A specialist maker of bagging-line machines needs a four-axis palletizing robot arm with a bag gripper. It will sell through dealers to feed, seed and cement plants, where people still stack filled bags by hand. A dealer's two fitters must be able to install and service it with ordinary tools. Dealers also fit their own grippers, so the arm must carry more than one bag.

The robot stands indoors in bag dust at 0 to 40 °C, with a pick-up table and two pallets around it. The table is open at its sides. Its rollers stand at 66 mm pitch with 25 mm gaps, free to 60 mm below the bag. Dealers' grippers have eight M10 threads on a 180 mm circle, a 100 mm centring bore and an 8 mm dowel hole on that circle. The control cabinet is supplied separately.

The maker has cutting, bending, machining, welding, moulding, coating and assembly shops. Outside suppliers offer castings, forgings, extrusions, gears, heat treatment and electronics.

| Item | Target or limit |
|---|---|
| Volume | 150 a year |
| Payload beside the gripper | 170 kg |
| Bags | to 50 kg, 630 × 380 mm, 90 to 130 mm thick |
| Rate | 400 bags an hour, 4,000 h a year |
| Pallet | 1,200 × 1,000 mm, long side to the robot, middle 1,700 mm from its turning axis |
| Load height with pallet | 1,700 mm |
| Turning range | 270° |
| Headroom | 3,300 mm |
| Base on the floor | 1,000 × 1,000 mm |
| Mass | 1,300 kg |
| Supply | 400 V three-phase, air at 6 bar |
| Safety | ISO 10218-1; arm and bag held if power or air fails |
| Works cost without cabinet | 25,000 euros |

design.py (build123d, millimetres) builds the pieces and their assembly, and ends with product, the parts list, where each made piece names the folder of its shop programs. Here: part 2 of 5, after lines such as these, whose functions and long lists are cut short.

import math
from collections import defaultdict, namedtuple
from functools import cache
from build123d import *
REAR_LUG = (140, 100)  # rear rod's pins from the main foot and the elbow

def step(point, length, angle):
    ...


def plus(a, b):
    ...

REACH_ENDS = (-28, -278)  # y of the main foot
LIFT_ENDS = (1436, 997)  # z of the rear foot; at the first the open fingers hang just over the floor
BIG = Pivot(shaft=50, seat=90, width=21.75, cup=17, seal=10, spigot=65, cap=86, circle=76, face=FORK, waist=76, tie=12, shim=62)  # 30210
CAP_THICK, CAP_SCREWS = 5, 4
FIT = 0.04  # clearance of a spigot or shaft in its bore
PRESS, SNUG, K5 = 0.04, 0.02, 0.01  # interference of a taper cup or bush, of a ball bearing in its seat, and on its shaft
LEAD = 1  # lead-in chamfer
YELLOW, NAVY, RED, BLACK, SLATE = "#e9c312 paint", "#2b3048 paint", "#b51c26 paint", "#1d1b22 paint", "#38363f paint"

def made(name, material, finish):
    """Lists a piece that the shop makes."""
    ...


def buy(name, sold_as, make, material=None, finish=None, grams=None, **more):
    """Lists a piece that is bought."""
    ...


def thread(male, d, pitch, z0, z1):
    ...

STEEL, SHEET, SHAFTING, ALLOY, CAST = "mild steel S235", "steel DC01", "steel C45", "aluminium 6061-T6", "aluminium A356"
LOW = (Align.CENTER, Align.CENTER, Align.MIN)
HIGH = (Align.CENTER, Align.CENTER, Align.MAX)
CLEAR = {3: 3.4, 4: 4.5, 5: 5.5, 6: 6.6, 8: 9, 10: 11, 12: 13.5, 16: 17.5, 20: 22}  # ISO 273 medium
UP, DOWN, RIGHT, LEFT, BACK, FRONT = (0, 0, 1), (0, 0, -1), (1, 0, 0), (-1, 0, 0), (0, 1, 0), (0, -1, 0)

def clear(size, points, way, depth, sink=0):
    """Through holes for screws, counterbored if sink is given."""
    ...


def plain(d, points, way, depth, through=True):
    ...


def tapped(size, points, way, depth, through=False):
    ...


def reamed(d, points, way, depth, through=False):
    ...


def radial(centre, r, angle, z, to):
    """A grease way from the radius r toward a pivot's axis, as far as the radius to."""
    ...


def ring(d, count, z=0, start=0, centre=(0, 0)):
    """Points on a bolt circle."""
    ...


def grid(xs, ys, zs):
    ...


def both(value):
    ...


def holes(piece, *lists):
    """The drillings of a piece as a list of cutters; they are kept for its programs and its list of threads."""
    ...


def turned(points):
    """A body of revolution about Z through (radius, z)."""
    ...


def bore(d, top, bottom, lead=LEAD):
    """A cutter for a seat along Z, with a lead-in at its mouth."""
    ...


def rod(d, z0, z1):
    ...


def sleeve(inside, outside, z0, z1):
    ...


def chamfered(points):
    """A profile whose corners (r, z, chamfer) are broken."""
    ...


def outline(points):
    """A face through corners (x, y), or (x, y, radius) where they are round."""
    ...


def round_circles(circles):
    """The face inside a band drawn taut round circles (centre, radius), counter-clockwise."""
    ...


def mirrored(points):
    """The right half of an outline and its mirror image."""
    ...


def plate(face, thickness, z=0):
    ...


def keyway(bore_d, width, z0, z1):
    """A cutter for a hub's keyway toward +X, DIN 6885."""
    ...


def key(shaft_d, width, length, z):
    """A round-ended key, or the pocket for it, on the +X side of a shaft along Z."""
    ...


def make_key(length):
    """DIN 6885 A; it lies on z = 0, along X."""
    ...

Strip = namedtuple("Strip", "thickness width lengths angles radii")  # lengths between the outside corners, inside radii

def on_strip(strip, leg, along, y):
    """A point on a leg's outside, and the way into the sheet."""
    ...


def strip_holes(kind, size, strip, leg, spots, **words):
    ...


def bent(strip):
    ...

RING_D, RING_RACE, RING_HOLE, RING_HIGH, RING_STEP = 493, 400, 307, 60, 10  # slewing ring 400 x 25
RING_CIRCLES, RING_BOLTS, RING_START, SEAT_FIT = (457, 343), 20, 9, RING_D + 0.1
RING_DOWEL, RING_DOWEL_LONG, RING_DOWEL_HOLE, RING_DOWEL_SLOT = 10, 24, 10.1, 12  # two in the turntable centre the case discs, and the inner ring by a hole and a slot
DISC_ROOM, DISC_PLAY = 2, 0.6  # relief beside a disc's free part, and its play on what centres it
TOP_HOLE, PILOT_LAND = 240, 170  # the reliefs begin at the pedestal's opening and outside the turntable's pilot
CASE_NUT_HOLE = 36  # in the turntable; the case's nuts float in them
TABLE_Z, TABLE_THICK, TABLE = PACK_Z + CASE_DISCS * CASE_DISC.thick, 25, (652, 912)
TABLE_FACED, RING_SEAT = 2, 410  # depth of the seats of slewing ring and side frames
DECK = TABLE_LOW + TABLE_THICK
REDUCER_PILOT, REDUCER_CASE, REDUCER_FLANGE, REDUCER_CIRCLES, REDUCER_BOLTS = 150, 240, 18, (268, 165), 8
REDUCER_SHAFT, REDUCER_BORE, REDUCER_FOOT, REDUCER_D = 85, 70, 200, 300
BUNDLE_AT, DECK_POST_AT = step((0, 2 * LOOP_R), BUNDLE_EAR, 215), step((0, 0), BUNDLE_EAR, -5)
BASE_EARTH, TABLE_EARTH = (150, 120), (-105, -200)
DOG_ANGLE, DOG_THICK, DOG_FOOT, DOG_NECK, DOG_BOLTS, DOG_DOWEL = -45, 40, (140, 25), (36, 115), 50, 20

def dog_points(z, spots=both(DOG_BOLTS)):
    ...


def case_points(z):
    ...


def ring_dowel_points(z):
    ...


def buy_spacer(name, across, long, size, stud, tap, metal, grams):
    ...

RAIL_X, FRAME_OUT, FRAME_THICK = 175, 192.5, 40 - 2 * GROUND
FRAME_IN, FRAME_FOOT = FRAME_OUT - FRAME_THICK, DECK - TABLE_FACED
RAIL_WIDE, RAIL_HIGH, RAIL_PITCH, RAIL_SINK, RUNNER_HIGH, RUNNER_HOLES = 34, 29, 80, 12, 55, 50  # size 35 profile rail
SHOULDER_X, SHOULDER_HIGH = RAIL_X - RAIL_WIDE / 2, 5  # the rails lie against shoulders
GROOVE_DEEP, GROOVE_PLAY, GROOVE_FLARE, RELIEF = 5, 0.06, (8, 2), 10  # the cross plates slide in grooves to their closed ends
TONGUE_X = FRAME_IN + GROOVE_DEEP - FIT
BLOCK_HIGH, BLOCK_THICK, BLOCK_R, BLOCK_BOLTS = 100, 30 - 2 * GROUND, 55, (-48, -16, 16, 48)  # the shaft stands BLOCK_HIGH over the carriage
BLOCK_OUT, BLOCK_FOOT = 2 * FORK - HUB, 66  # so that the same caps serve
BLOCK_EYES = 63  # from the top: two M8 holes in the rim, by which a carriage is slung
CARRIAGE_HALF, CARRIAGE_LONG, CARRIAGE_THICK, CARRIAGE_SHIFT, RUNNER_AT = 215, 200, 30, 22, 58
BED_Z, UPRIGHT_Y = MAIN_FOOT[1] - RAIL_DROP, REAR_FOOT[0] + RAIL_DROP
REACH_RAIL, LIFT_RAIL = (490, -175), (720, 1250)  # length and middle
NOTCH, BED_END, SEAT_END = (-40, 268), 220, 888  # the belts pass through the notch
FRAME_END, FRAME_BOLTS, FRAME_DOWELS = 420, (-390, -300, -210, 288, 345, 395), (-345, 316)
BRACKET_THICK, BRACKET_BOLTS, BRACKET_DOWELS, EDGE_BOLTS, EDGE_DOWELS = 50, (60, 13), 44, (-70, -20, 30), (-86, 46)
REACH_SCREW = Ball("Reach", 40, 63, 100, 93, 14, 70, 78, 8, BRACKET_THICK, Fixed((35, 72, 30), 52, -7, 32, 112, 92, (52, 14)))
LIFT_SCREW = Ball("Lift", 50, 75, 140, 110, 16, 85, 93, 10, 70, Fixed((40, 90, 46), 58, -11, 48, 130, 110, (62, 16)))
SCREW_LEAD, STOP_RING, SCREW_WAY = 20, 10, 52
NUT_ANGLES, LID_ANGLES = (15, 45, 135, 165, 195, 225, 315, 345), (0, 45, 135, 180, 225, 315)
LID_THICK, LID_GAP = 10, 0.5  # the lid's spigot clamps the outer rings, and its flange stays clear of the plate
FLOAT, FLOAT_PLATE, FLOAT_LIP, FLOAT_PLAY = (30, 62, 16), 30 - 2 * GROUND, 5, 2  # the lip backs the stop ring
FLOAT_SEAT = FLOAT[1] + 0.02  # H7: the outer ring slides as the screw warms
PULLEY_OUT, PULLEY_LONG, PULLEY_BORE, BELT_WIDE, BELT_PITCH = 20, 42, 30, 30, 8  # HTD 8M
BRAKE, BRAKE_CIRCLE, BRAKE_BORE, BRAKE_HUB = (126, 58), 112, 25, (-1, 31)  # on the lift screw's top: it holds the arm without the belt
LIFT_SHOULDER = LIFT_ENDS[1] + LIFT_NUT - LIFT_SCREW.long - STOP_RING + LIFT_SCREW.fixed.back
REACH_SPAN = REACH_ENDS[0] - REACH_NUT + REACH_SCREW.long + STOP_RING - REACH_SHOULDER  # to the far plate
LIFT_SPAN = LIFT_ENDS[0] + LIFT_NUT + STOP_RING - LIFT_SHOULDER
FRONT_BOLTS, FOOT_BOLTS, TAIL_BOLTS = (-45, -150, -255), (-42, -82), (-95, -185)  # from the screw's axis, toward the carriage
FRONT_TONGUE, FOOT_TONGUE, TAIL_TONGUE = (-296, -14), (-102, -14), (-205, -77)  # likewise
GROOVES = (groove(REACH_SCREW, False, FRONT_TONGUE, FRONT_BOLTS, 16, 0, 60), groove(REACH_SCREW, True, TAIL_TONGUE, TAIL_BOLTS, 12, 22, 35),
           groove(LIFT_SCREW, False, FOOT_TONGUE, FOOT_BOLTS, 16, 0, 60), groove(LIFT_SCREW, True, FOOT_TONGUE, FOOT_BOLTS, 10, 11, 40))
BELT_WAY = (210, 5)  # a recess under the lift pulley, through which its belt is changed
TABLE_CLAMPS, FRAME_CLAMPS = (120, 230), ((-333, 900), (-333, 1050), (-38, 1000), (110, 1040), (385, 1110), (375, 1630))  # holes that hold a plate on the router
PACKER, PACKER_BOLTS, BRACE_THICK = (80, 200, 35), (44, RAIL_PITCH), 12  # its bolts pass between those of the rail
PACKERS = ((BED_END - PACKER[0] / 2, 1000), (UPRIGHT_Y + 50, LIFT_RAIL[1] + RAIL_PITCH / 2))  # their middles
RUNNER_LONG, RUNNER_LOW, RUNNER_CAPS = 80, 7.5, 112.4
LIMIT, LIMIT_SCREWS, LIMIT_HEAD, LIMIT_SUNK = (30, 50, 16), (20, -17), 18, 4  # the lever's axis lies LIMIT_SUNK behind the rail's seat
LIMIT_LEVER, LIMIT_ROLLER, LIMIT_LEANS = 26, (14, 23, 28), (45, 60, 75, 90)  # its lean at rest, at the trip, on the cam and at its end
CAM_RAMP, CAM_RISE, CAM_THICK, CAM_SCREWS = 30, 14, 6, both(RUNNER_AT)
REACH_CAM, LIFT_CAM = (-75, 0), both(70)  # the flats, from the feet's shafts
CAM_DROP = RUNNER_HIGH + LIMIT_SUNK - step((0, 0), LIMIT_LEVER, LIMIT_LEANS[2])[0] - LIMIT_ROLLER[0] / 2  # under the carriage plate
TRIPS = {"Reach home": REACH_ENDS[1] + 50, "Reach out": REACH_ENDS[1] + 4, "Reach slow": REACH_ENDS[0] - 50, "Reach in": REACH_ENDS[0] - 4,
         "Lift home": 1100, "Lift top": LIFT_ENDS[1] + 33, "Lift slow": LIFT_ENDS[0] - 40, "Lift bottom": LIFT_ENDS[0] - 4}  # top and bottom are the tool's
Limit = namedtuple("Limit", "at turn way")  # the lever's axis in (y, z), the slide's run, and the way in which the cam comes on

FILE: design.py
def limit(name):
    """A switch, placed so that its roller is on the cam's ramp at the trip."""
    lift, trip, ramp = name.startswith("Lift"), TRIPS[name], math.radians(CAM_RAMP)
    way = 1 if trip > sum(LIFT_ENDS if lift else REACH_ENDS) / 2 else -1
    (high, ahead), (low, _) = [step((0, 0), LIMIT_LEVER, lean) for lean in LIMIT_LEANS[1:3]]
    run = trip + (LIFT_CAM if lift else REACH_CAM)[way > 0] + way * round((high - low) / math.tan(ramp) + LIMIT_ROLLER[0] / 2 * math.tan(ramp / 2) - ahead, 1)
    return Limit((UPRIGHT_Y + LIMIT_SUNK, run), 90, way) if lift else Limit((run, BED_Z - LIMIT_SUNK), 0, way)


LIMITS = {name: limit(name) for name in TRIPS}
FRAME_HOLDER, BRACKET_HOLDER = (-200, 1060), (-10, -68)  # the screws of the harness holders
Motor = namedtuple("Motor", "square long pilot circle bolt shaft shaft_long key sockets")  # the sockets for power and encoder
BIG_MOTOR, MID_MOTOR, WRIST_MOTOR = Motor(130, 255, 110, 145, 8, 24, 62, 8, (32, 22)), Motor(130, 195, 110, 145, 8, 24, 62, 8, (32, 22)), Motor(80, 140, 70, 90, 6, 19, 35, 6, (17, 12))
WAIST_MOTOR = MID_MOTOR._replace(long=225)
MOTOR_FLANGE, MOTOR_PLATE, MOTOR_POSTS, MOTOR_X, WAIST_MOTOR_X = 12, (130, 200, 12), (46, 86), 260, 253
TAKE_UP = 4  # each way, of the waist's and the reach's motor; their belts slide on over the large pulley's open side
RECESS_DEEP, RECESS = 9, ((104, 896), (40, 1058))  # in the near frame, for that travel: half width and top, for the motor's plate and its body
LIFT_POSTS, LIFT_SLIDE, LIFT_PLATE_END, LIFT_TAB = ((-46, -90), (46, -90), (0, 90), (36, 90)), 14, 116, (-16, 50)  # all four stand outside the belt's loop
JACK, JACK_SCREWS, JACK_GAP = (50, 30, 76), 16, 20  # the block of the screw that tensions the lift belt
MOTOR_Z = LIFT_SHOULDER - LIFT_SCREW.fixed.top
POST_HIGH = MOTOR_Z - MOTOR_PLATE[2] - DECK
Belt = namedtuple("Belt", "small large teeth")
WAIST_BELT, REACH_BELT, LIFT_BELT = Belt(24, 48, 100), Belt(24, 72, 100), Belt(24, 72, 140)  # the waist belt lies round the cables, which are unplugged to change it
BOARD, BOARD_AT, BOARD_HOLES, BOARD_HIGH, BOARD_ROOM = (106, 130), (266, -335), (96, 120), 15, 25
SOCKET_ROWS = ({"Fan": -32, "Reach out": -17, "Reach home": 0, "Reach slow": 17, "Reach in": 34}, {"Supply": -30, "Lift top": -10, "Lift home": 5, "Lift slow": 20, "Lift bottom": 35})
TERMINALS = {name: (x, way * (BOARD[1] / 2 - 8), 90 + 90 * way) for way, row in zip((-1, 1), SOCKET_ROWS) for name, x in row.items()}  # place, and the turn of the mouth from -Y
PEG_D, PEG_AHEAD, PEGS_APART = 3, 3.7, 10.7  # the pegs of the Micro-Fit 3.0 sockets; the supply's has two


def pitch_radius(teeth):
    return teeth * BELT_PITCH / (2 * math.pi)


def centres(belt):
    """The distance between the pulleys at which the belt is taut."""
    r1, r2, distance = pitch_radius(belt.small), pitch_radius(belt.large), 300
    for _ in range(20):
        a = math.asin((r2 - r1) / distance)
        distance = (belt.teeth * BELT_PITCH - math.pi * (r1 + r2) - 2 * a * (r2 - r1)) / (2 * math.cos(a))
    return distance


WAIST_MOTOR_AT = (-WAIST_MOTOR_X, math.sqrt(centres(WAIST_BELT) ** 2 - WAIST_MOTOR_X**2))
LIFT_MOTOR_AT = (MOTOR_X, UPRIGHT_Y - math.sqrt(centres(LIFT_BELT) ** 2 - MOTOR_X**2))
JACK_AT = plus(LIFT_MOTOR_AT, (sum(LIFT_TAB) / 2, LIFT_PLATE_END + JACK_GAP + JACK[1] / 2))

# ---------------------------------------------------------------- Cover
COVER_HALF, COVER_END, COVER_LOW, COVER_TOP, SKIN = 330, 460, 790, 1684, 2
KNEE_Z, RIDGE_Y, KNEE_R, REAR_R = 1215, 90, 100, 110
SLOT_HALF, SLOT_LOW, SLOT_WIDE, SLOT_WIDE_Y = 130, 1188, 192, (-280, 290)
PANEL_HALF = SLOT_HALF - 0.3
BEAM_TOP = LIFT_SHOULDER + LIFT_SPAN + FLOAT_PLATE
LEDGE, LEDGE_SCREWS = 75, 87  # the rear panel's top is folded in, and screwed down on the top beam so far behind the lift screw
REAR_PANEL = Strip(SKIN, 2 * PANEL_HALF, (BEAM_TOP + SKIN - COVER_LOW, LEDGE), (90,), (3,))
PANEL_SCREWS = ((95, 210), (847, 1050))
SIDE_SCREW, EYE_Y = (177, 862), 335
GRILLE_AT, GRILLE, GRILLE_HOLE, GRILLE_PITCH = (-69, 983), (200, 190), 11, 20
FAN, FAN_THICK, FAN_SCREWS, FAN_AT, GUARD_WIRE, FILTER = 120, 38, 105, (-40, 0), 1.6, 2
SLOPE = math.degrees(math.atan2(COVER_TOP - KNEE_Z, RIDGE_Y + COVER_END))
ROOF = Strip(SKIN, COVER_HALF - SKIN - SLOT_HALF, (KNEE_Z - COVER_LOW, math.hypot(COVER_TOP - KNEE_Z, RIDGE_Y + COVER_END), COVER_END - RIDGE_Y, COVER_TOP - COVER_LOW),
             (90 - SLOPE, SLOPE, 90), (KNEE_R - SKIN, 3, REAR_R - SKIN))
END_BRACKET = Strip(5, 145, (35, 270), (90,), (6,))
SIDE_BRACKET = Strip(5, 30, (45, 75), (90,), (6,))
END_BRACKET_X, END_FOOT_SCREWS, FOOT_SCREW_AT = sum(PANEL_SCREWS[0]) / 2, (25, 120), 11


def rail_holes(rail):
    count = int((rail[0] - 18) // RAIL_PITCH) + 1
    return [(k - (count - 1) / 2) * RAIL_PITCH for k in range(count)]


def post_points(at, z):
    return grid([at[0] + u for u in both(MOTOR_POSTS[0])], [at[1] + v for v in both(MOTOR_POSTS[1])], [z])


def lift_post_points(z):
    return [(*plus(LIFT_MOTOR_AT, p), z) for p in LIFT_POSTS]


def jack_points(z, at=JACK_AT):
    return grid([at[0] + u for u in both(JACK_SCREWS)], [at[1]], [z])


def board_points(z, at=BOARD_AT):
    return grid([at[0] + u for u in both(BOARD_HOLES[0] / 2)], [at[1] + v for v in both(BOARD_HOLES[1] / 2)], [z])


def side_bracket_points(z):
    return grid(both(COVER_HALF - SKIN - SIDE_BRACKET.lengths[0] + FOOT_SCREW_AT), [SIDE_SCREW[0]], [z])


def bracket_points(z):
    """Where the cover's end brackets are screwed to the turntable."""
    xs = [side * (END_BRACKET_X - END_BRACKET.width / 2 + v) for side in (1, -1) for v in END_FOOT_SCREWS]
    return grid(xs, both(COVER_END - SKIN - END_BRACKET.lengths[0] + FOOT_SCREW_AT), [z])


def frame_seats():
    """The machined strips under the side frames' feet, as middle and size."""
    feet = ((-FRAME_END, NOTCH[0]), (NOTCH[1], FRAME_END))
    return [((x, (a + b) / 2), (FRAME_THICK + 5, b - a + 12)) for x in both(FRAME_OUT - FRAME_THICK / 2) for a, b in feet]


@made("Turntable", STEEL, BLACK)
def make_turntable():
    t = TABLE_THICK
    with BuildPart() as table:
        with BuildSketch():
            RectangleRounded(*TABLE, 12)
            with Locations(*case_points(0)):
                Circle(CASE_NUT_HOLE / 2, mode=Mode.SUBTRACT)
        extrude(amount=t)
        add([rod(RING_SEAT, 0, TABLE_FACED), sleeve(PILOT_LAND, RING_HOLE, 0, TABLE_FACED + DISC_ROOM), bore(REDUCER_PILOT + FIT, TABLE_FACED, t, 0.3)], mode=Mode.SUBTRACT)
        with BuildSketch(Plane.XY.offset(t)):
            for middle, size in frame_seats():
                with Locations(middle):
                    RectangleRounded(*size, 5)
        extrude(amount=-TABLE_FACED, mode=Mode.SUBTRACT)
        with Locations((0, UPRIGHT_Y, t)):
            Cylinder(BELT_WAY[0] / 2, BELT_WAY[1], align=HIGH, mode=Mode.SUBTRACT)
        add(holes("Turntable", tapped(16, ring(RING_CIRCLES[1], RING_BOLTS, t, RING_START) + dog_points(t), DOWN, t, True), reamed(RING_DOWEL, ring_dowel_points(TABLE_FACED), UP, t - TABLE_FACED, True),
                  clear(16, grid(both(RAIL_X), FRAME_BOLTS, [t]), DOWN, t), reamed(10, grid(both(RAIL_X), FRAME_DOWELS, [t]), DOWN, t, True), reamed(DOG_DOWEL, dog_points(t, [0]), DOWN, t, True),
                  tapped(10, post_points(WAIST_MOTOR_AT, t) + lift_post_points(t) + [(*DECK_POST_AT, t)], DOWN, t, True), tapped(8, bracket_points(t) + side_bracket_points(t) + jack_points(t), DOWN, 16),
                  tapped(4, board_points(t), DOWN, 10), tapped(6, [(*TABLE_EARTH, t)], DOWN, 13), clear(6, grid(both(TABLE_CLAMPS[0]), both(TABLE_CLAMPS[1]), [t]), DOWN, t)), mode=Mode.SUBTRACT)
    return table.part


def side_frame_outline(shoulder=0, stock=0):
    """In (y, z) of the robot; the stock lies on the feet, the two rail seats and the top."""
    low, bed, face, top = FRAME_FOOT - stock, BED_Z + shoulder + stock, UPRIGHT_Y - shoulder - stock, COVER_TOP - SKIN
    return outline([(-FRAME_END, low), (NOTCH[0], low), (NOTCH[0], DECK + 60, 12), (NOTCH[1] - 18, DECK + 60, 12), (NOTCH[1], DECK + 48, 6), (NOTCH[1], low), (FRAME_END, low), (FRAME_END, top - 67), (EYE_Y + 18 - stock, top + stock), (face, top + stock),
                    (face, SEAT_END), (UPRIGHT_Y + 4, SEAT_END), (UPRIGHT_Y + 4, DECK + 69), (280, DECK + 69, 5), (256, DECK + 102, 12), (BED_END, DECK + 102, 12), (BED_END, bed), (-FRAME_END, bed)])


def side_frame_window():
    return outline([(-320, DECK + 72, 30), (-70, DECK + 72, 30), (-70, BED_Z - 70, 30), (-320, BED_Z - 70, 30)])


def groove_flank(groove):
    """One flank, from the closed end along X to the flared mouth."""
    half, (run, flare) = (groove.wide + GROOVE_PLAY) / 2, GROOVE_FLARE
    return [(RELIEF / 2, half), (groove.long - run, half), (groove.long + run, half + 2 * flare)]


def groove_outline(groove):
    flank = groove_flank(groove)
    with BuildSketch() as sketch:
        add(outline(flank + [(x, -y) for x, y in flank[::-1]]))
        with Locations((RELIEF / 2, 0)):  # the cutter runs out sideways, so that the end is square
            SlotCenterToCenter(2 * flank[0][1], RELIEF, rotation=90)
    return Pos(groove.end) * Rot(0, 0, groove.angle) * sketch.face()


def limit_points(switch, z):
    return [(*step(step(switch.at, u, switch.turn), LIMIT_SCREWS[1], switch.turn + 90), z) for u in both(LIMIT_SCREWS[0] / 2)]


def packer_points(z, middles=PACKERS):
    return [(y + u, height + v, z) for y, height in middles for u in both(PACKER_BOLTS[0] / 2) for v in (0, *both(PACKER_BOLTS[1]))]


def recess_outline():
    (wide, shoulder), (narrow, top), low = *RECESS, DECK + POST_HIGH - 8
    return Pos(WAIST_MOTOR_AT[1], 0) * outline(mirrored([(wide, low, 6), (wide, shoulder, 6), (narrow, shoulder, 6), (narrow, top, 6)]))


def side_frame(name, side):
    """The far plates' bolts are sunk in the outer face, where the motors stand close."""
    t, deep = FRAME_THICK, SHOULDER_X - FRAME_IN
    outside, inward, rail = (t, DOWN, RAIL_X - FRAME_IN) if side > 0 else (0, UP, FRAME_OUT - RAIL_X)
    inner = lambda face, depth: plate(face, depth, 0 if side > 0 else t - depth)
    fittings = tapped(6, [(*FRAME_HOLDER, t)], DOWN, 14) + tapped(4, [p for switch in LIMITS.values() for p in limit_points(switch, t)], DOWN, 11)
    with BuildPart() as frame:
        add([plate(side_frame_outline(), t), inner(side_frame_outline(SHOULDER_HIGH), deep)])
        add([plate(side_frame_window(), t), *[inner(groove_outline(g), GROOVE_DEEP) for g in GROOVES]], mode=Mode.SUBTRACT)
        if side < 0:
            add(plate(recess_outline(), RECESS_DEEP), mode=Mode.SUBTRACT)
        add(holes(name, *[clear(g.size, [(*p, outside) for p in g.bolts], inward, t, g.sink) for g in GROOVES],
                  tapped(16, grid(FRAME_BOLTS, [FRAME_FOOT], [rail]), BACK, 31), reamed(10, grid(FRAME_DOWELS, [FRAME_FOOT], [rail]), BACK, 18),
                  tapped(8, grid([REACH_RAIL[1] + u for u in rail_holes(REACH_RAIL)], [BED_Z], [rail]), FRONT, 16),
                  clear(8, grid([UPRIGHT_Y], [LIFT_RAIL[1] + u for u in rail_holes(LIFT_RAIL)], [rail]), RIGHT, FRAME_END - UPRIGHT_Y),
                  clear(6, [(*p, t) for p in FRAME_CLAMPS], DOWN, t), tapped(12, [(EYE_Y, COVER_TOP - SKIN, rail)], FRONT, 24),
                  tapped(16, packer_points(outside), inward, t, True), fittings * (side > 0)), mode=Mode.SUBTRACT)
    return frame.part


@made("Near side frame", STEEL, BLACK)
def make_near_side_frame():
    return side_frame("Near side frame", -1)


@made("Far side frame", STEEL, BLACK)
def make_far_side_frame():
    return side_frame("Far side frame", 1)


@made("Brace packer", STEEL, "grey steel")
def make_brace_packer():
    with BuildPart() as packer:
        Box(*PACKER, align=LOW)
        add(holes("Brace packer", clear(16, packer_points(PACKER[2], [(0, 0)]), DOWN, PACKER[2])), mode=Mode.SUBTRACT)
    return packer.part


@made("Brace", STEEL, BLACK)
def make_brace():
    """In (y, z) of the robot."""
    ((y0, z0), (y1, z1)), u, v = PACKERS, PACKER[0] / 2 + 4, PACKER[1] / 2 + 2
    with BuildPart() as brace:
        with BuildSketch():
            add(outline([(y0 - u, z0 - v, 10), (y0 + u, z0 - v, 10), (y1 + u, z1 - v, 40), (y1 + u, z1 + v, 10), (y1 - u, z1 + v, 10), (y0 - u, z0 + v, 40)]))
            with Locations(*packer_points(0)):
                Circle(CLEAR[16] / 2, mode=Mode.SUBTRACT)
        extrude(amount=BRACE_THICK)
    return brace.part


def lid_points(fixed, z):
    return [(*step((0, 0), fixed.circle / 2, angle), z) for angle in LID_ANGLES]


def edge_holes(size, ys, z, depth):
    return tapped(size, grid([TONGUE_X], ys, [z]), LEFT, depth) + tapped(size, grid([-TONGUE_X], ys, [z]), RIGHT, depth)


def tongue(span, lead):
    """A cross plate's right edge; at the end lead it has a chamfer, and a face that stops in the groove."""
    x, way, stop = TONGUE_X, 2 * lead - 1, span[lead]
    end = [(x, stop - way * LEAD), (x - LEAD, stop), (x - 16, stop)]
    return ([(x, span[1 - lead])] + end)[::way]


def front_outline():
    """Narrowed where the runners pass."""
    return outline(mirrored([*tongue(FRONT_TONGUE, 0)[1:], (FRAME_IN - 10, FRONT_TONGUE[1]), (85, 52, 20)]))


def foot_outline():
    return outline(mirrored([*tongue(FOOT_TONGUE, 1), (85, 52, 20)]))


def thrust_seat(fixed):
    return [bore(fixed.bearing[1] - SNUG, fixed.top, 0), rod(fixed.way, fixed.back, 0)]


def float_seat():
    return [bore(FLOAT_SEAT, FLOAT_PLATE, FLOAT_LIP), rod(SCREW_WAY, 0, FLOAT_LIP)]


def motor_window():
    y = -centres(REACH_BELT)
    return outline(mirrored([(68, y - 74, 10), (68, y - 22, 4), (90, y - 22, 10), (90, y + 22, 10), (68, y + 22, 4), (68, y + 74, 10)]))


CLAMP_X, FRONT_CLAMPS, FOOT_CLAMP, TAIL_CLAMP = 110, (-70, -275), -62, -140  # holes that hold a plate on the mill


@made("Front plate", STEEL, BLACK)
def make_front_plate():
    fixed = REACH_SCREW.fixed
    back, top = fixed.back, fixed.top
    with BuildPart() as cross:
        with BuildSketch(Plane.XY.offset(back)):
            add(front_outline())
            add(motor_window(), mode=Mode.SUBTRACT)
        extrude(amount=top - back)
        add(thrust_seat(fixed), mode=Mode.SUBTRACT)
        add(holes("Front plate", tapped(8, lid_points(fixed, top), DOWN, 18), tapped(10, grid(both(MOTOR_POSTS[1]), [v - centres(REACH_BELT) for v in both(MOTOR_POSTS[0])], [top]), DOWN, 20),
                  clear(6, grid(both(CLAMP_X), FRONT_CLAMPS, [top]), DOWN, top - back), edge_holes(16, FRONT_BOLTS, (back + top) / 2, 30)), mode=Mode.SUBTRACT)
    return cross.part


@made("Foot plate", STEEL, BLACK)
def make_foot_plate():
    fixed = LIFT_SCREW.fixed
    with BuildPart() as cross:
        add(plate(foot_outline(), fixed.top - fixed.back, fixed.back))
        add(thrust_seat(fixed), mode=Mode.SUBTRACT)
        add(holes("Foot plate", clear(6, grid(both(CLAMP_X), [FOOT_CLAMP], [fixed.top]), DOWN, fixed.top - fixed.back),
                  tapped(8, lid_points(fixed, fixed.top), DOWN, 18), edge_holes(16, FOOT_BOLTS, (fixed.back + fixed.top) / 2, 30)), mode=Mode.SUBTRACT)
    return cross.part


def beam_outline():
    """Notched where the rear arm's legs lean back past the screw."""
    return outline(mirrored([*tongue(FOOT_TONGUE, 1), (116, -20, 5), (116, -36, 8), (70, -36, 6), (70, 46, 40)]))


def brake_points(z):
    return ring(BRAKE_CIRCLE, 3, z, 30)


@made("Top beam", STEEL, BLACK)
def make_top_beam():
    with BuildPart() as cross:
        add(plate(beam_outline(), FLOAT_PLATE))
        add(float_seat(), mode=Mode.SUBTRACT)
        add(holes("Top beam", tapped(6, brake_points(FLOAT_PLATE), DOWN, 15), tapped(8, grid(both(PANEL_SCREWS[0][0]), [-LEDGE_SCREWS], [FLOAT_PLATE]), DOWN, 19),
                  edge_holes(10, FOOT_BOLTS, FLOAT_PLATE / 2, 20)), mode=Mode.SUBTRACT)
    return cross.part


def tail_outline():
    """Narrow above, where the rear arm's legs pass, and arched over the cables."""
    return outline(mirrored([(30, TAIL_TONGUE[0] + 40, 15), *tongue(TAIL_TONGUE, 0), (48, TAIL_TONGUE[1], 25), (48, 48, 30)]))


@made("Tail support", STEEL, BLACK)
def make_tail_support():
    with BuildPart() as cross:
        add(plate(tail_outline(), FLOAT_PLATE))
        add(float_seat(), mode=Mode.SUBTRACT)
        add(holes("Tail support", clear(6, grid((*both(CLAMP_X), 0), [TAIL_CLAMP], [FLOAT_PLATE]), DOWN, FLOAT_PLATE), edge_holes(12, TAIL_BOLTS, FLOAT_PLATE / 2, 27)), mode=Mode.SUBTRACT)
    return cross.part


def lid_profile(fixed):
    """The flange's underside lies on z = 0."""
    _, outside, wide = fixed.bearing
    r, nose = outside / 2 - 0.1, wide - fixed.top - LID_GAP
    return chamfered([(outside / 2 - 6, nose, 0.5), (r, nose, 0.5), (r, 0), (fixed.lid / 2, 0, 0.5), (fixed.lid / 2, LID_THICK, 1), (outside / 2 - 6, LID_THICK, 0.5)])


def bearing_lid(name, fixed):
    with BuildPart() as lid:
        add(turned(lid_profile(fixed)))
        add(holes(name, clear(8, lid_points(fixed, LID_THICK), DOWN, LID_THICK)), mode=Mode.SUBTRACT)
    return lid.part


@made("Bearing lid", SHAFTING, "blackened steel")
def make_bearing_lid():
    return bearing_lid("Bearing lid", REACH_SCREW.fixed)


@made("Lift bearing lid", SHAFTING, "blackened steel")
def make_lift_bearing_lid():
    return bearing_lid("Lift bearing lid", LIFT_SCREW.fixed)


def motor_points(motor, z):
    return ring(motor.circle, 4, z, 45)


def motor_plate_outline():
    with BuildSketch() as sketch:
        RectangleRounded(*MOTOR_PLATE[:2], 8)
        with Locations(*post_points((0, 0), 0)):  # slots that tension the belt
            SlotCenterToCenter(2 * TAKE_UP, CLEAR[10], mode=Mode.SUBTRACT)
    return sketch.face()


def lift_plate_outline():
    half, end, (left, right) = MOTOR_PLATE[0] / 2, LIFT_PLATE_END, LIFT_TAB
    with BuildSketch() as sketch:
        add(outline([(-half, -end, 8), (half, -end, 8), (half, half, 8), (right, half + 10, 8), (right, end, 8), (left, end, 8), (left, half + 15, 8), (-half, half, 8)]))
        with Locations(*LIFT_POSTS):
            SlotCenterToCenter(2 * LIFT_SLIDE, CLEAR[10], rotation=90, mode=Mode.SUBTRACT)
    return sketch.face()


def motor_plate(name, face):
    t = MOTOR_PLATE[2]
    with BuildPart() as mount:
        add(plate(face, t))
        add(bore(BIG_MOTOR.pilot + FIT, t, 0), mode=Mode.SUBTRACT)
        add(holes(name, tapped(8, motor_points(BIG_MOTOR, t), DOWN, t, True)), mode=Mode.SUBTRACT)
    return mount.part


@made("Motor plate", STEEL, BLACK)
def make_motor_plate():
    return motor_plate("Motor plate", motor_plate_outline())


@made("Lift motor plate", STEEL, BLACK)
def make_lift_motor_plate():
    return motor_plate("Lift motor plate", lift_plate_outline())


@made("Jack block", STEEL, "blackened steel")
def make_jack_block():
    _, thick, high = JACK
    with BuildPart() as block:
        Box(*JACK, align=LOW)
        add(holes("Jack block", clear(8, jack_points(high, (0, 0)), DOWN, high), tapped(10, [(0, thick / 2, POST_HIGH + MOTOR_PLATE[2] / 2)], FRONT, thick, True)), mode=Mode.SUBTRACT)
    return block.part


POST = (20, 4)  # tube and wall


@made("Motor post", STEEL, "zinc steel")
def make_motor_post():
    with BuildPart() as post:
        add(sleeve(POST[0] - 2 * POST[1], POST[0], 0, POST_HIGH))
    return post.part


# A carriage's own frame: Z from the plate's underside toward the shaft, Y along the rails toward the long end, zero under the shaft
def runner_points(z):
    return grid([x + u for x in both(RAIL_X) for u in both(RUNNER_HOLES / 2)], [CARRIAGE_SHIFT + y + v for y in both(RUNNER_AT) for v in both(RUNNER_HOLES / 2)], [z])


def block_points(z):
    return grid(both(BLOCK_OUT - BLOCK_THICK / 2), BLOCK_BOLTS, [z])


def nut_bracket_points(z):
    return grid(both(BRACKET_BOLTS[0]), [CARRIAGE_SHIFT + v for v in both(BRACKET_BOLTS[1])], [z])


def edge_points(spots):
    """Where the rod bracket is fixed to the plate's edge."""
    return grid([-CARRIAGE_HALF], [-v for v in spots], [CARRIAGE_THICK / 2])


def cam_points(x):
    """Where the lift's cam is fixed to the plate's other edge."""
    return grid([x], [CARRIAGE_SHIFT + v for v in CAM_SCREWS], [CARRIAGE_THICK / 2])


def cam_lobe(flat, level):
    """The corners of a cam whose flat lies at the level, between two ramps."""
    run = CAM_RISE / math.tan(math.radians(CAM_RAMP))
    return [(flat[0] - run, level + CAM_RISE, 3), (flat[0], level, 3), (flat[1], level, 3), (flat[1] + run, level + CAM_RISE, 3)]


@made("Lift cam", STEEL, "zinc steel")
def make_lift_cam():
    """In (y, z) of the carriage."""
    lobe = cam_lobe(LIFT_CAM, -CAM_DROP)
    with BuildPart() as cam:
        with BuildSketch():
            add(outline([*lobe, (lobe[-1][0], CARRIAGE_THICK, 3), (lobe[0][0], CARRIAGE_THICK, 3)]))
            with Locations(*[p[1:] for p in cam_points(0)]):
                Circle(CLEAR[6] / 2, mode=Mode.SUBTRACT)
        extrude(amount=CAM_THICK)
    return cam.part


def carriage_clamps(z):
    return grid(both(90), both(50), [z])


def carriage_outline(stock=0):
    short, long = CARRIAGE_SHIFT - CARRIAGE_LONG / 2, CARRIAGE_SHIFT + CARRIAGE_LONG / 2
    return outline(mirrored([(CARRIAGE_HALF + stock, short), (CARRIAGE_HALF + stock, long), (112, long), (112, long - 52, 15)]))


@made("Carriage plate", STEEL, BLACK)
def make_carriage_plate():
    t = CARRIAGE_THICK
    with BuildPart() as carriage:
        add(plate(carriage_outline(), t))
        add(holes("Carriage plate", clear(8, runner_points(t), DOWN, t, 9), clear(12, block_points(t), DOWN, t), clear(12, nut_bracket_points(t), DOWN, t, 13), clear(6, carriage_clamps(t), DOWN, t),
                  reamed(8, grid(both(BLOCK_OUT - BLOCK_THICK / 2), [0], [t]), DOWN, 12), reamed(10, grid(both(BRACKET_DOWELS), [CARRIAGE_SHIFT], [0]), UP, 13),
                  tapped(10, edge_points(EDGE_BOLTS), RIGHT, 20), reamed(10, edge_points(EDGE_DOWELS), RIGHT, 12), tapped(6, cam_points(CARRIAGE_HALF), LEFT, 13)), mode=Mode.SUBTRACT)
    return carriage.part


def block_outline(stock=0):
    foot, drop = BLOCK_FOOT, BLOCK_HIGH - 30
    x, y = step((0, 0), BLOCK_R, math.degrees(math.acos(BLOCK_R / math.hypot(foot, drop)) - math.atan2(drop, foot)))  # where the flank meets the round
    with BuildSketch() as sketch:
        with BuildLine():
            Polyline((-x, y), (-foot, -drop), (-foot, -BLOCK_HIGH - stock), (foot, -BLOCK_HIGH - stock), (foot, -drop), (x, y))
            ThreePointArc((x, y), (0, BLOCK_R), (-x, y))
        make_face()
    return sketch.face()


@made("Shaft block", STEEL, YELLOW)
def make_shaft_block():
    t = BLOCK_THICK
    slings = [radial((0, 0), BLOCK_R, 90 + angle, t / 2, 0) for angle in both(BLOCK_EYES)]
    with BuildPart() as block:
        add(plate(block_outline(), t))
        add(bore(BIG.spigot, t, 0), mode=Mode.SUBTRACT)
        add(holes("Shaft block", tapped(5, ring(BIG.circle, CAP_SCREWS, t, 45), DOWN, 14), tapped(12, grid(BLOCK_BOLTS, [-BLOCK_HIGH], [t / 2]), BACK, 24),
                  reamed(8, [(0, -BLOCK_HIGH, t / 2)], BACK, 13), *[tapped(8, [at], way, 11) for at, way, _ in slings]), mode=Mode.SUBTRACT)
    return block.part


def nut_points(screw, z):
    return [(*step((0, 0), screw.circle / 2, angle), z) for angle in NUT_ANGLES]


NUT_BRACKET = (75, 50)  # half width, depth beyond the screw


def nut_bracket(screw):
    """About the screw's axis, with the nut's flange on top and the carriage toward +Y."""
    t, half, middle = screw.bracket, NUT_BRACKET[0], BRACKET_THICK / 2 - screw.bracket
    with BuildPart() as bracket:
        add(plate(outline(mirrored([(half, RUNNER_HIGH), (half, -NUT_BRACKET[1])])), t, -t))
        add(bore(screw.nut + FIT, 0, -t), mode=Mode.SUBTRACT)
        add(holes(f"{screw.name} nut bracket", tapped(screw.bolt, nut_points(screw, 0), DOWN, 2.5 * screw.bolt),
                  tapped(12, grid(both(BRACKET_BOLTS[0]), [RUNNER_HIGH], [middle + v for v in both(BRACKET_BOLTS[1])]), FRONT, 22),
                  reamed(10, grid(both(BRACKET_DOWELS), [RUNNER_HIGH], [middle]), FRONT, 12)), mode=Mode.SUBTRACT)
    return bracket.part


@made("Reach nut bracket", STEEL, "blackened steel")
def make_reach_nut_bracket():
    return nut_bracket(REACH_SCREW)


@made("Lift nut bracket", STEEL, "blackened steel")
def make_lift_nut_bracket():
    return nut_bracket(LIFT_SCREW)


ROD_BRACKET_THICK = 15

def rod_bracket_outline():
    """In (y, z) from the main foot's shaft; its lower edge is the reach's cam."""
    low = -BLOCK_HIGH - CARRIAGE_THICK
    lobe = cam_lobe(REACH_CAM, low - CAM_DROP)
    return outline([*lobe, (lobe[-1][0], low, 10), (66, low, 15), (REAR_LUG[0] + 38, REAR_LUG[1] + 26, 22), (REAR_LUG[0] - 22, REAR_LUG[1] + 26, 22), (-102, low + 35, 15)])


@made("Rod bracket", STEEL, BLACK)
def make_rod_bracket():
    t = ROD_BRACKET_THICK
    with BuildPart() as bracket:
        add(plate(rod_bracket_outline(), t))
        add(holes("Rod bracket", clear(10, grid(EDGE_BOLTS, [-BLOCK_HIGH - CARRIAGE_THICK / 2], [t]), DOWN, t), reamed(16, [(*REAR_LUG, t)], DOWN, t, True),
                  reamed(10, grid(EDGE_DOWELS, [-BLOCK_HIGH - CARRIAGE_THICK / 2], [t]), DOWN, t, True), tapped(6, [(*BRACKET_HOLDER, t)], DOWN, t, True)), mode=Mode.SUBTRACT)
    return bracket.part


def rail_section(length, play):
    w, n, h = RAIL_WIDE / 2 + play, 12.5 + play, RAIL_HIGH
    with BuildPart() as bar:
        with BuildSketch(Plane.XZ):
            add(outline(mirrored([(w, -play), (w, 13), (n, 17), (n, 19.5), (w, 23), (w, h - 1.5 + play), (w - 1.5, h + play)])))
        extrude(amount=length / 2, both=True)
    return bar.part


def make_reach_rail():
    with BuildPart() as bar:
        add(rail_section(REACH_RAIL[0], 0))
        with Locations(*[(0, y, RAIL_HIGH) for y in rail_holes(REACH_RAIL)]):
            CounterBoreHole(4.5, 7, RAIL_SINK)
    return bar.part


def make_lift_rail():
    with BuildPart() as bar:
        add(rail_section(LIFT_RAIL[0], 0))
        add(holes("Lift rail", tapped(8, grid([0], rail_holes(LIFT_RAIL), [0]), UP, 17)), mode=Mode.SUBTRACT)
    return bar.part


def runner_port(way):
    return (0, way * RUNNER_CAPS / 2, 43), (0, -way, 0), 0


def make_runner():
    with BuildPart() as runner:
        with Locations((0, 0, RUNNER_LOW)):
            Box(70, RUNNER_LONG, RUNNER_HIGH - RUNNER_LOW, align=LOW)
            Box(68, RUNNER_CAPS, 45, align=LOW)  # end caps and wipers
        add(rail_section(120, 0.1), mode=Mode.SUBTRACT)
        at, way, _ = runner_port(1)
        add(holes("Runner", tapped(8, grid(both(RUNNER_HOLES / 2), both(RUNNER_HOLES / 2), [RUNNER_HIGH]), DOWN, 12), tapped(6, [at], way, 8)), mode=Mode.SUBTRACT)
    return runner.part


BRAKE_KEY = LIFT_SPAN + FLOAT_PLATE + sum(BRAKE_HUB) / 2


def make_ball_screw(screw, span):
    start, journal, far, seat = screw.fixed.top + PULLEY_OUT, screw.fixed.bearing[0] / 2, -span - FLOAT_LIP - FLOAT_PLAY, FLOAT[0] / 2
    end, groove, tail = start + PULLEY_LONG, far - FLOAT[2], [-span - FLOAT_PLATE - z for z in BRAKE_HUB]
    braked = screw is LIFT_SCREW
    stub = [((BRAKE_BORE + K5) / 2, tail[0]), ((BRAKE_BORE + K5) / 2, tail[1], 1), (0, tail[1])] if braked else [(0, tail[0])]
    with BuildPart() as shaft:
        add(turned(chamfered([(0, end), (PULLEY_BORE / 2, end, 1), (PULLEY_BORE / 2, start), (journal, start), (journal, 0), (screw.d / 2, 0), (screw.d / 2, far),
                              (seat, far), (seat, groove), (14.3, groove), (14.3, groove - 1.6), (seat, groove - 1.6), (seat, tail[0]), *stub])))
        add([key(PULLEY_BORE, 8 - SNUG, 32, end - 20)] + [key(BRAKE_BORE, 8 - SNUG, 20, -BRAKE_KEY)] * braked, mode=Mode.SUBTRACT)
    return shaft.part


def nut_port(screw):
    return (screw.flange / 2, 0, screw.thick / 2), LEFT, 0


def make_ball_nut(screw):
    """The flange's seat lies on z = 0, the body below it."""
    at, way, _ = nut_port(screw)
    with BuildPart() as nut:
        with BuildSketch():
            Circle(screw.flange / 2)
            Rectangle(screw.flange, screw.flat, mode=Mode.INTERSECT)
            with Locations(*nut_points(screw, 0)):
                Circle(CLEAR[screw.bolt] / 2, mode=Mode.SUBTRACT)
        extrude(amount=screw.thick)
        add(rod(screw.nut, screw.thick - screw.long, 0))
        add([rod(screw.d, -screw.long, screw.thick), *holes(f"{screw.name} nut", tapped(6, [at], way, 8))], mode=Mode.SUBTRACT)
    return nut.part


def make_lock_nut(fixed):
    hole, (d, high) = fixed.bearing[0] / 2, fixed.nut
    with BuildPart() as nut:
        add(turned([(hole, 0), (d / 2 - 4, 0), (d / 2, 2), (d / 2, high), (hole, high)]))
        with PolarLocations(d / 2, 4):
            Box(4, 5, 3 * high, mode=Mode.SUBTRACT)
    return nut.part


def make_brake():
    """Its face lies on z = 0, its pilot below."""
    (d, high), pilot = BRAKE, FLOAT[1] / 2 - 0.01
    with BuildPart() as brake:
        add(turned(chamfered([(22, -3), (pilot, -3, 0.5), (pilot, 0), (d / 2, 0, 1), (d / 2, high, 1), (0, high), (0, 36), (22, 36), (22, 20.1), (50.5, 20.1), (50.5, 11.9), (22, 11.9)])))
        add(holes("Screw brake", clear(6, brake_points(high), DOWN, high)), mode=Mode.SUBTRACT)
    return brake.part


def make_brake_hub():
    with BuildPart() as hub:  # with its friction disc
        add([rod(42, *BRAKE_HUB), rod(100, 12, 20)])
        add([rod(BRAKE_BORE, *BRAKE_HUB), keyway(BRAKE_BORE, 8, *BRAKE_HUB)], mode=Mode.SUBTRACT)
    return hub.part


def make_circlip():
    with BuildPart() as clip:
        add(sleeve(28.6, 35.6, 0, 1.5))
        with Locations((17, 0, 0)):
            Box(10, 4, 4, mode=Mode.SUBTRACT)
    return clip.part


def race(size, outer):
    """A ring of a sealed ball bearing; the outer one with its balls and seals."""
    d, outside, wide = size
    r, gap, ball = d / 2 + (outside - d) * 0.14, 0.05 * outer, (outside - d) * 0.04
    sunk, rim = 0.5 * outer, outside / 2 - (outside - d) * 0.14  # the seals lie below the rings' faces
    track = [(r + gap, sunk), (r + gap, wide * 0.35), (r + gap - ball, wide / 2), (r + gap, wide * 0.65), (r + gap, wide - sunk)]
    back = [(rim, wide - sunk), (rim, wide), (outside / 2, wide, 0.6), (outside / 2, 0, 0.6), (rim, 0), (rim, sunk)] if outer else [(d / 2, wide, 0.6), (d / 2, 0, 0.6)]
    return turned(chamfered([*track, *back]))


def buy_bearing(name, sold_as, size, grams):
    buy(f"{name} outer", sold_as, lambda: race(size, True), "bearing steel", "ground steel", round(0.7 * grams))
    buy(f"{name} inner", sold_as, lambda: race(size, False), "bearing steel", "ground steel", round(0.3 * grams))


def make_servo(motor):
    """The flange's face lies on z = 0, the shaft points down, the two plugs face +Y."""
    side, body = motor.square, motor.long * 0.8
    with BuildPart() as case:
        with BuildSketch():
            RectangleRounded(side, side, side / 14)
            with Locations(*motor_points(motor, 0)):
                Circle(CLEAR[motor.bolt] / 2, mode=Mode.SUBTRACT)
        extrude(amount=MOTOR_FLANGE)
        with BuildSketch(Plane.XY.offset(MOTOR_FLANGE)):  # stator and brake, cut away at the bolts
            Rectangle(side, side)
            Rectangle(motor.circle - 2.2 * motor.bolt, motor.circle - 2.2 * motor.bolt, rotation=45, mode=Mode.INTERSECT)
        extrude(amount=body - MOTOR_FLANGE)
        add([turned(chamfered([(0, body), (side * 0.36, body), (side * 0.36, motor.long, 4), (0, motor.long)])), rod(motor.pilot, -3, 0)])
        with BuildSketch(Plane.XZ.offset(-side * 0.3)):  # encoder plug
            with Locations((0, motor.long * 0.9)):
                Circle(motor.sockets[1] / 2)
        extrude(amount=-side * 0.3)
        with BuildSketch(Plane.XZ.offset(-side * 0.4)):  # power and brake plug
            with Locations((0, body - side / 5)):
                Circle(motor.sockets[0] / 2)
        extrude(amount=-side * 0.22)
        add([rod(motor.shaft + 0.1, -3, body - 10), rod(side * 0.5 + 0.2, 24.9, body - 39.9)], mode=Mode.SUBTRACT)
    return case.part


PLUG_NUT = 6  # how far a plug's coupling nut runs onto its socket


def servo_socket(motor, encoder):
    """The middle of a socket's face."""
    return (0, 0.6 * motor.square, 0.9 * motor.long) if encoder else (0, 0.62 * motor.square, 0.8 * motor.long - motor.square / 5)


def make_rotor(motor):
    body = motor.long * 0.8
    with BuildPart() as rotor:
        add([rod(motor.shaft, -motor.shaft_long, body - 11), rod(motor.square * 0.5, 25, body - 40)])
        add(key(motor.shaft, motor.key, 0.58 * motor.shaft_long, -0.66 * motor.shaft_long))
    return rotor.part


def socket_threads(motor):
    return [{"male": True, "d": d, "pitch": 1, "from": [x, y - PLUG_NUT - 2, z], "to": [x, y, z]} for k, d in enumerate(motor.sockets) for x, y, z in [servo_socket(motor, k)]]


def buy_motor(name, motor, rating, brake, grams, **more):
    sold_as = f"AC servo motor, {motor.square} flange, {rating}, up to 3000 rpm, 400 V, 24 V spring brake of {brake} N m, multi-turn absolute encoder"
    buy(f"{name} motor", sold_as, lambda: make_servo(motor), "steel and aluminium", "black paint", round(0.75 * grams), **more)
    buy(f"{name} rotor", sold_as, lambda: make_rotor(motor), "steel", "ground steel", round(0.25 * grams))


BELT_LAND, BELT_BACK, BELT_TOOTH = 0.69, 1.55, ((0.96, 3.1), (2.3, 1.6), (2.8, 0))


def make_pulley(name, teeth, bore_d, flanges):
    """The first groove lies over the keyway, the set screw a quarter turn on; a single flange lies below."""
    r, rim = pitch_radius(teeth) - BELT_LAND - 0.02, (PULLEY_LONG - BELT_WIDE) / 2 - 1
    groove = ((3.15, -0.1), (2.7, 2), (1.3, 3.5))
    shape = [(-u, depth) for u, depth in groove] + [(u, depth) for u, depth in groove[::-1]]
    corners = [step((0, 0), r - max(depth, 0), 360 * k / teeth + math.degrees(u / pitch_radius(teeth))) for k in range(teeth) for u, depth in shape]
    with BuildPart() as pulley:
        add(plate(Face(Wire.make_polygon(corners)), PULLEY_LONG - flanges * rim, rim))
        ends = (0, PULLEY_LONG - rim)
        add([rod(2 * r + 6, z, z + rim) for z in ends[:flanges]])
        if teeth > 60:
            add([sleeve(bore_d + 36, 2 * r - 26, z - 8, z + rim + 8) for z in ends], mode=Mode.SUBTRACT)
        add([rod(bore_d, 0, PULLEY_LONG), keyway(bore_d, 8, 0, PULLEY_LONG)], mode=Mode.SUBTRACT)
        add(holes(name, tapped(6, [(0, r, PULLEY_LONG / 2)], FRONT, r - bore_d / 2 + 1, True)), mode=Mode.SUBTRACT)
    return pulley.part


def belt_lean(belt):
    return math.asin((pitch_radius(belt.small) - pitch_radius(belt.large)) / centres(belt))


def belt_point(belt, s, h):
    """The point s along the loop, clockwise from the top of the small pulley at the origin, and h outside the pitch line."""
    r1, r2, far, a = pitch_radius(belt.small), pitch_radius(belt.large), centres(belt), belt_lean(belt)
    run, wrap = far * math.cos(a), r2 * (math.pi - 2 * a)
    if s < run:
        return (r1 + h) * math.sin(a) + s * math.cos(a), (r1 + h) * math.cos(a) - s * math.sin(a)
    if s < run + wrap:
        return step((far, 0), r2 + h, 90 - math.degrees(a + (s - run) / r2))
    if s < 2 * run + wrap:
        s -= run + wrap
        return far + (r2 + h) * math.sin(a) - s * math.cos(a), -(r2 + h) * math.cos(a) - s * math.sin(a)
    return step((0, 0), r1 + h, math.degrees(a - (s - 2 * run - wrap) / r1) - 90)


def belt_phases(belt):
    """The angle of one tooth on the small pulley and of one on the large."""
    on_large = math.ceil(centres(belt) / BELT_PITCH) + 2.5
    (x1, y1), (x2, y2) = belt_point(belt, (belt.teeth - 2.5) * BELT_PITCH, 0), belt_point(belt, on_large * BELT_PITCH, 0)
    return math.degrees(math.atan2(y1, x1)), math.degrees(math.atan2(y2, x2 - centres(belt)))


def make_belt(belt):
    tooth = [(-u, depth) for u, depth in BELT_TOOTH[::-1]] + list(BELT_TOOTH)
    inside = [belt_point(belt, (k + 0.5) * BELT_PITCH + u, -BELT_LAND - depth) for k in range(belt.teeth) for u, depth in tooth]
    far, r1, r2 = centres(belt), pitch_radius(belt.small) + BELT_BACK, pitch_radius(belt.large) + BELT_BACK
    a, b = belt_point(belt, 0, BELT_BACK), belt_point(belt, far * math.cos(belt_lean(belt)), BELT_BACK)
    with BuildLine() as back:
        Line(a, b)
        ThreePointArc(b, (far + r2, 0), (b[0], -b[1]))
        Line((b[0], -b[1]), (a[0], -a[1]))
        ThreePointArc((a[0], -a[1]), (-r1, 0), a)
    with BuildPart() as loop:
        extrude(Face(back.wire(), [Wire.make_polygon(inside)]), amount=BELT_WIDE, dir=UP)
    return loop.part


def make_limit_switch():
    """Its back lies on z = 0, its lever's shaft on Z, its body toward -Y."""
    with BuildPart() as switch:
        with Locations((0, -LIMIT_HEAD / 2)):
            Box(*LIMIT, align=(Align.CENTER, Align.MAX, Align.MIN))
        fillet(switch.edges().filter_by(Axis.Z), 2)
        Box(LIMIT_HEAD, LIMIT_HEAD, LIMIT_HEAD, align=LOW)
        add(rod(6.1, 6, LIMIT_HEAD), mode=Mode.SUBTRACT)
        with Locations(*limit_points(Limit((0, 0), 0, 1), 0)):
            Cylinder(CLEAR[4] / 2, 2 * LIMIT[2], mode=Mode.SUBTRACT)
    return switch.part


def make_limit_lever():
    """It points along +Y; with its shaft and its roller."""
    d, near, far = LIMIT_ROLLER
    with BuildPart() as lever:
        add([rod(6, 6.1, near - 1), rod(12, LIMIT_HEAD + 0.05, near - 1), plate(round_circles([((0, 0), 6), ((0, LIMIT_LEVER), 4)]), 3, near - 4)])
        with Locations((0, LIMIT_LEVER)):
            add([rod(5, near - 1, near), rod(d, near, far)])
    return lever.part


@made("Board lid", SHEET, BLACK)
def make_board_lid():
    """It keeps the bags' dust off the board."""
    with BuildPart() as lid:
        with BuildSketch():
            RectangleRounded(BOARD[0] + 4, BOARD[1] + 10, 6)
            with Locations(*board_points(0, (0, 0))):
                Circle(CLEAR[4] / 2, mode=Mode.SUBTRACT)
        extrude(amount=SKIN)
    return lid.part


@made("Junction board", "FR4", "green")
def make_junction_board():
    with BuildPart() as board:
        with BuildSketch():
            Rectangle(*BOARD)
            with Locations(*board_points(0, (0, 0))):
                Circle(4.3 / 2, mode=Mode.SUBTRACT)
            for name, (x, y, turn) in TERMINALS.items():
                with Locations(*[step((x + u, y), PEG_AHEAD, turn - 90) for u in (both(PEGS_APART / 2) if name == "Supply" else [0])]):
                    Circle(PEG_D / 2, mode=Mode.SUBTRACT)
        extrude(amount=1.6)
    return board.part


RAILS = "profile rail and carriage 35, standard, 49.5 kN, rail cut to length"
buy("Reach rail", RAILS, make_reach_rail, "bearing steel", "ground steel", round(6.3 * REACH_RAIL[0]))
buy("Lift rail", RAILS + ", tapped from below", make_lift_rail, "bearing steel", "ground steel", round(6.3 * LIFT_RAIL[0]))
buy("Runner", RAILS, make_runner, "bearing steel", "grey steel", 1450)
for ball, span, load, grams in ((REACH_SCREW, REACH_SPAN, 54, (4200, 1600)), (LIFT_SCREW, LIFT_SPAN, 78, (10200, 3000))):
    sold = f"ball screw and nut {ball.d} x {SCREW_LEAD}, with wipers, ends machined, {load} kN"
    buy(f"{ball.name} screw", sold, lambda b=ball, s=span: make_ball_screw(b, s), "bearing steel", "bright steel", grams[0],
        threads=[thread(True, ball.d, SCREW_LEAD, -span, 0), thread(True, ball.fixed.bearing[0], 1.5, ball.fixed.bearing[2] - 2, ball.fixed.top + PULLEY_OUT)])
    buy(f"{ball.name} nut", sold, lambda b=ball: make_ball_nut(b), "bearing steel", "grey steel", grams[1], threads=[thread(False, ball.d, SCREW_LEAD, ball.thick - ball.long, ball.thick)])
    buy(f"{ball.name} stop ring", f"polyurethane bumper ring {ball.d + 4} x {ball.nut} x {STOP_RING}, self-adhesive", lambda b=ball: sleeve(b.d + 4, b.nut, 0, STOP_RING), "rubber", "black rubber", 25)
for label, nut, ball, load, grams in (("Thrust", "Screw", REACH_SCREW, 33, (560, 120)), ("Lift", "Lift", LIFT_SCREW, 72, (1250, 200))):
    size = ball.fixed.bearing
    buy_bearing(f"{label} bearing", "angular contact thrust ball bearing pair for ball screws {} x {} x {}, sealed, {} kN a row".format(*size, load), size, grams[0])
    buy(f"{nut} lock nut", f"precision lock nut M{size[0]} x 1.5, slotted, with locking screws", lambda b=ball: make_lock_nut(b.fixed), "steel", "blackened steel", grams[1], threads=[thread(False, size[0], 1.5, 0, ball.fixed.nut[1])])
SCREW_BRAKE = "spring-applied holding brake, 60 N m, 24 V DC 36 W, closed, hub with 25 bore and keyway"
buy("Screw brake", SCREW_BRAKE, make_brake, "steel", "zinc steel", 3600)
buy("Screw brake hub", SCREW_BRAKE, make_brake_hub, "steel", "grey steel", 500)
buy_bearing("Floating bearing", "ball bearing 6206-2RS, 30 x 62 x 16", FLOAT, 200)
buy("Circlip", "external circlip DIN 471 30 x 1.5", make_circlip, "spring steel", "blackened steel", 3, flexible=True)
buy("Key 32", "parallel key DIN6885 A 8 x 7 x 32, steel C45", lambda: make_key(32), "steel C45", "bright steel", 13)
buy_motor("Lift", BIG_MOTOR, "5 kW at 2500 rpm, 19.1 N m, 57 N m peak", 32, 19500)
buy_motor("Waist", WAIST_MOTOR, "4.5 kW, 14.3 N m, 43 N m peak", 20, 16000)
buy_motor("Axis", MID_MOTOR, "3 kW, 9.55 N m, 29 N m peak", 25, 13000)
buy_motor("Wrist", WRIST_MOTOR, "750 W, 2.39 N m, 7.2 N m peak", 3.2, 3100, threads=socket_threads(WRIST_MOTOR))
for label, teeth, bore_d, flanges, grams in (("Motor", 24, BIG_MOTOR.shaft, 2, 720), ("Waist", WAIST_BELT.large, REDUCER_SHAFT, 1, 1900), ("Reach", REACH_BELT.large, PULLEY_BORE, 1, 5600),
                                             ("Screw", LIFT_BELT.large, PULLEY_BORE, 2, 5600)):
    buy(f"{label} pulley", f"timing pulley HTD 8M, {teeth} teeth, 30 mm belt, {('one flange', 'two flanges')[flanges - 1]}, finished bore {bore_d}, keyway and set screw hole",
        lambda sizes=(f"{label} pulley", teeth, bore_d, flanges): make_pulley(*sizes), "steel", "blackened steel", grams)
for label, belt in (("Waist", WAIST_BELT), ("Reach", REACH_BELT), ("Lift", LIFT_BELT)):
    buy(f"{label} belt", f"timing belt round-tooth 8 mm, 30 wide, endless, {belt.teeth * BELT_PITCH} long, {belt.teeth} teeth, high-power grade with aramid cord, 2100 N working pull", lambda b=belt: make_belt(b), "rubber", "black rubber", round(1.15 * belt.teeth), flexible=True)
LIMIT_SWITCH = "safety limit switch 30 x 50 x 16, roller lever with return spring, 2 positive-opening NC + 1 NO contacts, 24 V DC 1.5 A, lead with keyed plug"
for label in ("Home", "Limit"):
    buy(f"{label} switch", LIMIT_SWITCH, make_limit_switch, "zinc", "grey paint", 110)
buy("Switch lever", LIMIT_SWITCH, make_limit_lever, "steel", "zinc steel", 15)
buy_spacer("Board post", 7, BOARD_HIGH, 4, 8, 8, "brass", 5)
buy_spacer("Lid post", 7, BOARD_ROOM, 4, 8, 8, "brass", 8)


def roof_holes(side):
    """The screw holes of a roof strip, as leg, length along it and y across it."""
    y = lambda x: x - SLOT_HALF if side > 0 else COVER_HALF - SKIN - x
    return ([(0, z - COVER_LOW, y(PANEL_SCREWS[0][1]), CLEAR[8]) for z in PANEL_SCREWS[1]] + [(3, COVER_TOP - z, y(PANEL_SCREWS[0][1]), CLEAR[8]) for z in PANEL_SCREWS[1]]
            + [(2, EYE_Y - RIDGE_Y, y(RAIL_X), CLEAR[12])])


SLOT_STEP = ((SLOT_WIDE_Y[0] + COVER_END) / math.cos(math.radians(SLOPE)), SLOT_WIDE_Y[1] - RIDGE_Y)  # along the slope and along the top


def roof(side):
    with BuildPart() as strip:
        add(bent(ROOF))
        for leg, along, y, d in roof_holes(side):
            at, way = on_strip(ROOF, leg, along, y)
            with Locations(Plane(at, z_dir=way)):
                Cylinder(d / 2, 3 * SKIN, mode=Mode.SUBTRACT)
        if side > 0:  # the slot widens for the rear rod
            (a, a_way), (b, b_way) = on_strip(ROOF, 1, SLOT_STEP[0], 0), on_strip(ROOF, 2, SLOT_STEP[1], 0)
            ends = [(p[0] + k * way[0], p[2] + k * way[2]) for p, way, k in ((a, a_way, 20), (a, a_way, -20), (b, b_way, -150), (b, b_way, 20))]
            with BuildSketch(Plane.XZ):
                add(outline([ends[0], ends[1], (ends[2][0], ends[1][1]), ends[2], ends[3]]))
            extrude(amount=SLOT_WIDE - SLOT_HALF, dir=BACK, mode=Mode.SUBTRACT)
    return strip.part


@made("Near roof", SHEET, YELLOW)
def make_near_roof():
    return roof(-1)


@made("Far roof", SHEET, YELLOW)
def make_far_roof():
    return roof(1)


def side_panel(window):
    """In (y, z) of the robot."""
    with BuildPart() as panel:
        with BuildSketch():
            add(outline([(-COVER_END, COVER_LOW), (COVER_END, COVER_LOW), (COVER_END, COVER_TOP, REAR_R), (RIDGE_Y, COVER_TOP, ROOF.radii[1] + SKIN), (-COVER_END, KNEE_Z, KNEE_R)]))
            with Locations(SIDE_SCREW):
                Circle(CLEAR[8] / 2, mode=Mode.SUBTRACT)
            if window:
                with Locations(GRILLE_AT):
                    RectangleRounded(*GRILLE, 15, mode=Mode.SUBTRACT)
        extrude(amount=SKIN)
    return panel.part


@made("Near side panel", SHEET, YELLOW)
def make_near_side_panel():
    return side_panel(True)


@made("Far side panel", SHEET, YELLOW)
def make_far_side_panel():
    return side_panel(False)


@made("Front panel", SHEET, YELLOW)
def make_front_panel():
    """In (x, z) of the robot."""
    with BuildPart() as panel:
        with BuildSketch():
            add(outline(mirrored([(PANEL_HALF, COVER_LOW), (PANEL_HALF, SLOT_LOW, 1)])))
            with Locations(*[(x, z) for x in both(PANEL_SCREWS[0][0]) for z in PANEL_SCREWS[1]]):
                Circle(CLEAR[8] / 2, mode=Mode.SUBTRACT)
        extrude(amount=SKIN)
    return panel.part


def rear_panel_holes():
    """By leg, as length along it and y across it."""
    lengths = {0: [z - COVER_LOW for z in PANEL_SCREWS[1]], 1: [COVER_END - UPRIGHT_Y - LEDGE_SCREWS]}
    return {leg: [(along, PANEL_HALF + x) for along in row for x in both(PANEL_SCREWS[0][0])] for leg, row in lengths.items()}


@made("Rear panel", SHEET, YELLOW)
def make_rear_panel():
    with BuildPart() as panel:
        add(bent(REAR_PANEL))
        with Locations(*[Plane(at, z_dir=way) for leg, spots in rear_panel_holes().items() for spot in spots for at, way in [on_strip(REAR_PANEL, leg, *spot)]]):
            Cylinder(CLEAR[8] / 2, 3 * SKIN, mode=Mode.SUBTRACT)
    return panel.part


def fan_points(z):
    return grid([FAN_AT[0] + u for u in both(FAN_SCREWS / 2)], [FAN_AT[1] + v for v in both(FAN_SCREWS / 2)], [z])


@made("Grille", SHEET, "#3b2c2e paint")
def make_grille():
    half = GRILLE_PITCH // 2
    spots = [(x, y) for x in range(-90, 91, half) for y in range(-90, 91, half) if (x + y) % GRILLE_PITCH == 0]
    screws = [p[:2] for p in fan_points(0)]
    with BuildPart() as grille:
        with BuildSketch():
            RectangleRounded(GRILLE[0] + 30, GRILLE[1] + 30, 8)
            with Locations(*[p for p in spots if min(math.dist(p, q) for q in screws) > 12]):
                Circle(GRILLE_HOLE / 2 - 0.5, mode=Mode.SUBTRACT)
            with Locations(*screws):
                Circle(CLEAR[4] / 2, mode=Mode.SUBTRACT)
        extrude(amount=SKIN)
    return grille.part


END_NUTS = [(z - DECK, END_BRACKET.width / 2 + x - END_BRACKET_X) for x in PANEL_SCREWS[0] for z in PANEL_SCREWS[1]]
SIDE_NUTS, WELD_NUT_HOLE = [(SIDE_SCREW[1] - DECK, SIDE_BRACKET.width / 2)], 10.5  # DIN 929 M8


@made("End bracket", STEEL, BLACK)
def make_end_bracket():
    with BuildPart() as bracket:
        add(bent(END_BRACKET))
        add(holes("End bracket", strip_holes(clear, 8, END_BRACKET, 0, [(FOOT_SCREW_AT, y) for y in END_FOOT_SCREWS]), strip_holes(plain, WELD_NUT_HOLE, END_BRACKET, 1, END_NUTS)), mode=Mode.SUBTRACT)
    return bracket.part


@made("Side bracket", STEEL, BLACK)
def make_side_bracket():
    y = SIDE_BRACKET.width / 2
    with BuildPart() as bracket:
        add(bent(SIDE_BRACKET))
        add(holes("Side bracket", strip_holes(clear, 8, SIDE_BRACKET, 0, [(FOOT_SCREW_AT, y)]), strip_holes(plain, WELD_NUT_HOLE, SIDE_BRACKET, 1, SIDE_NUTS)), mode=Mode.SUBTRACT)
    return bracket.part


def make_fan():
    with BuildPart() as fan:
        with BuildSketch():
            RectangleRounded(FAN, FAN, 6)
            Circle(FAN / 2 - 2.2, mode=Mode.SUBTRACT)
            Circle(27)
            with PolarLocations(41, 5):
                Rectangle(36, 9, rotation=25)
        extrude(amount=FAN_THICK)
        add(holes("Fan", plain(4.3, grid(both(FAN_SCREWS / 2), both(FAN_SCREWS / 2), [0]), UP, FAN_THICK)), mode=Mode.SUBTRACT)
    return fan.part
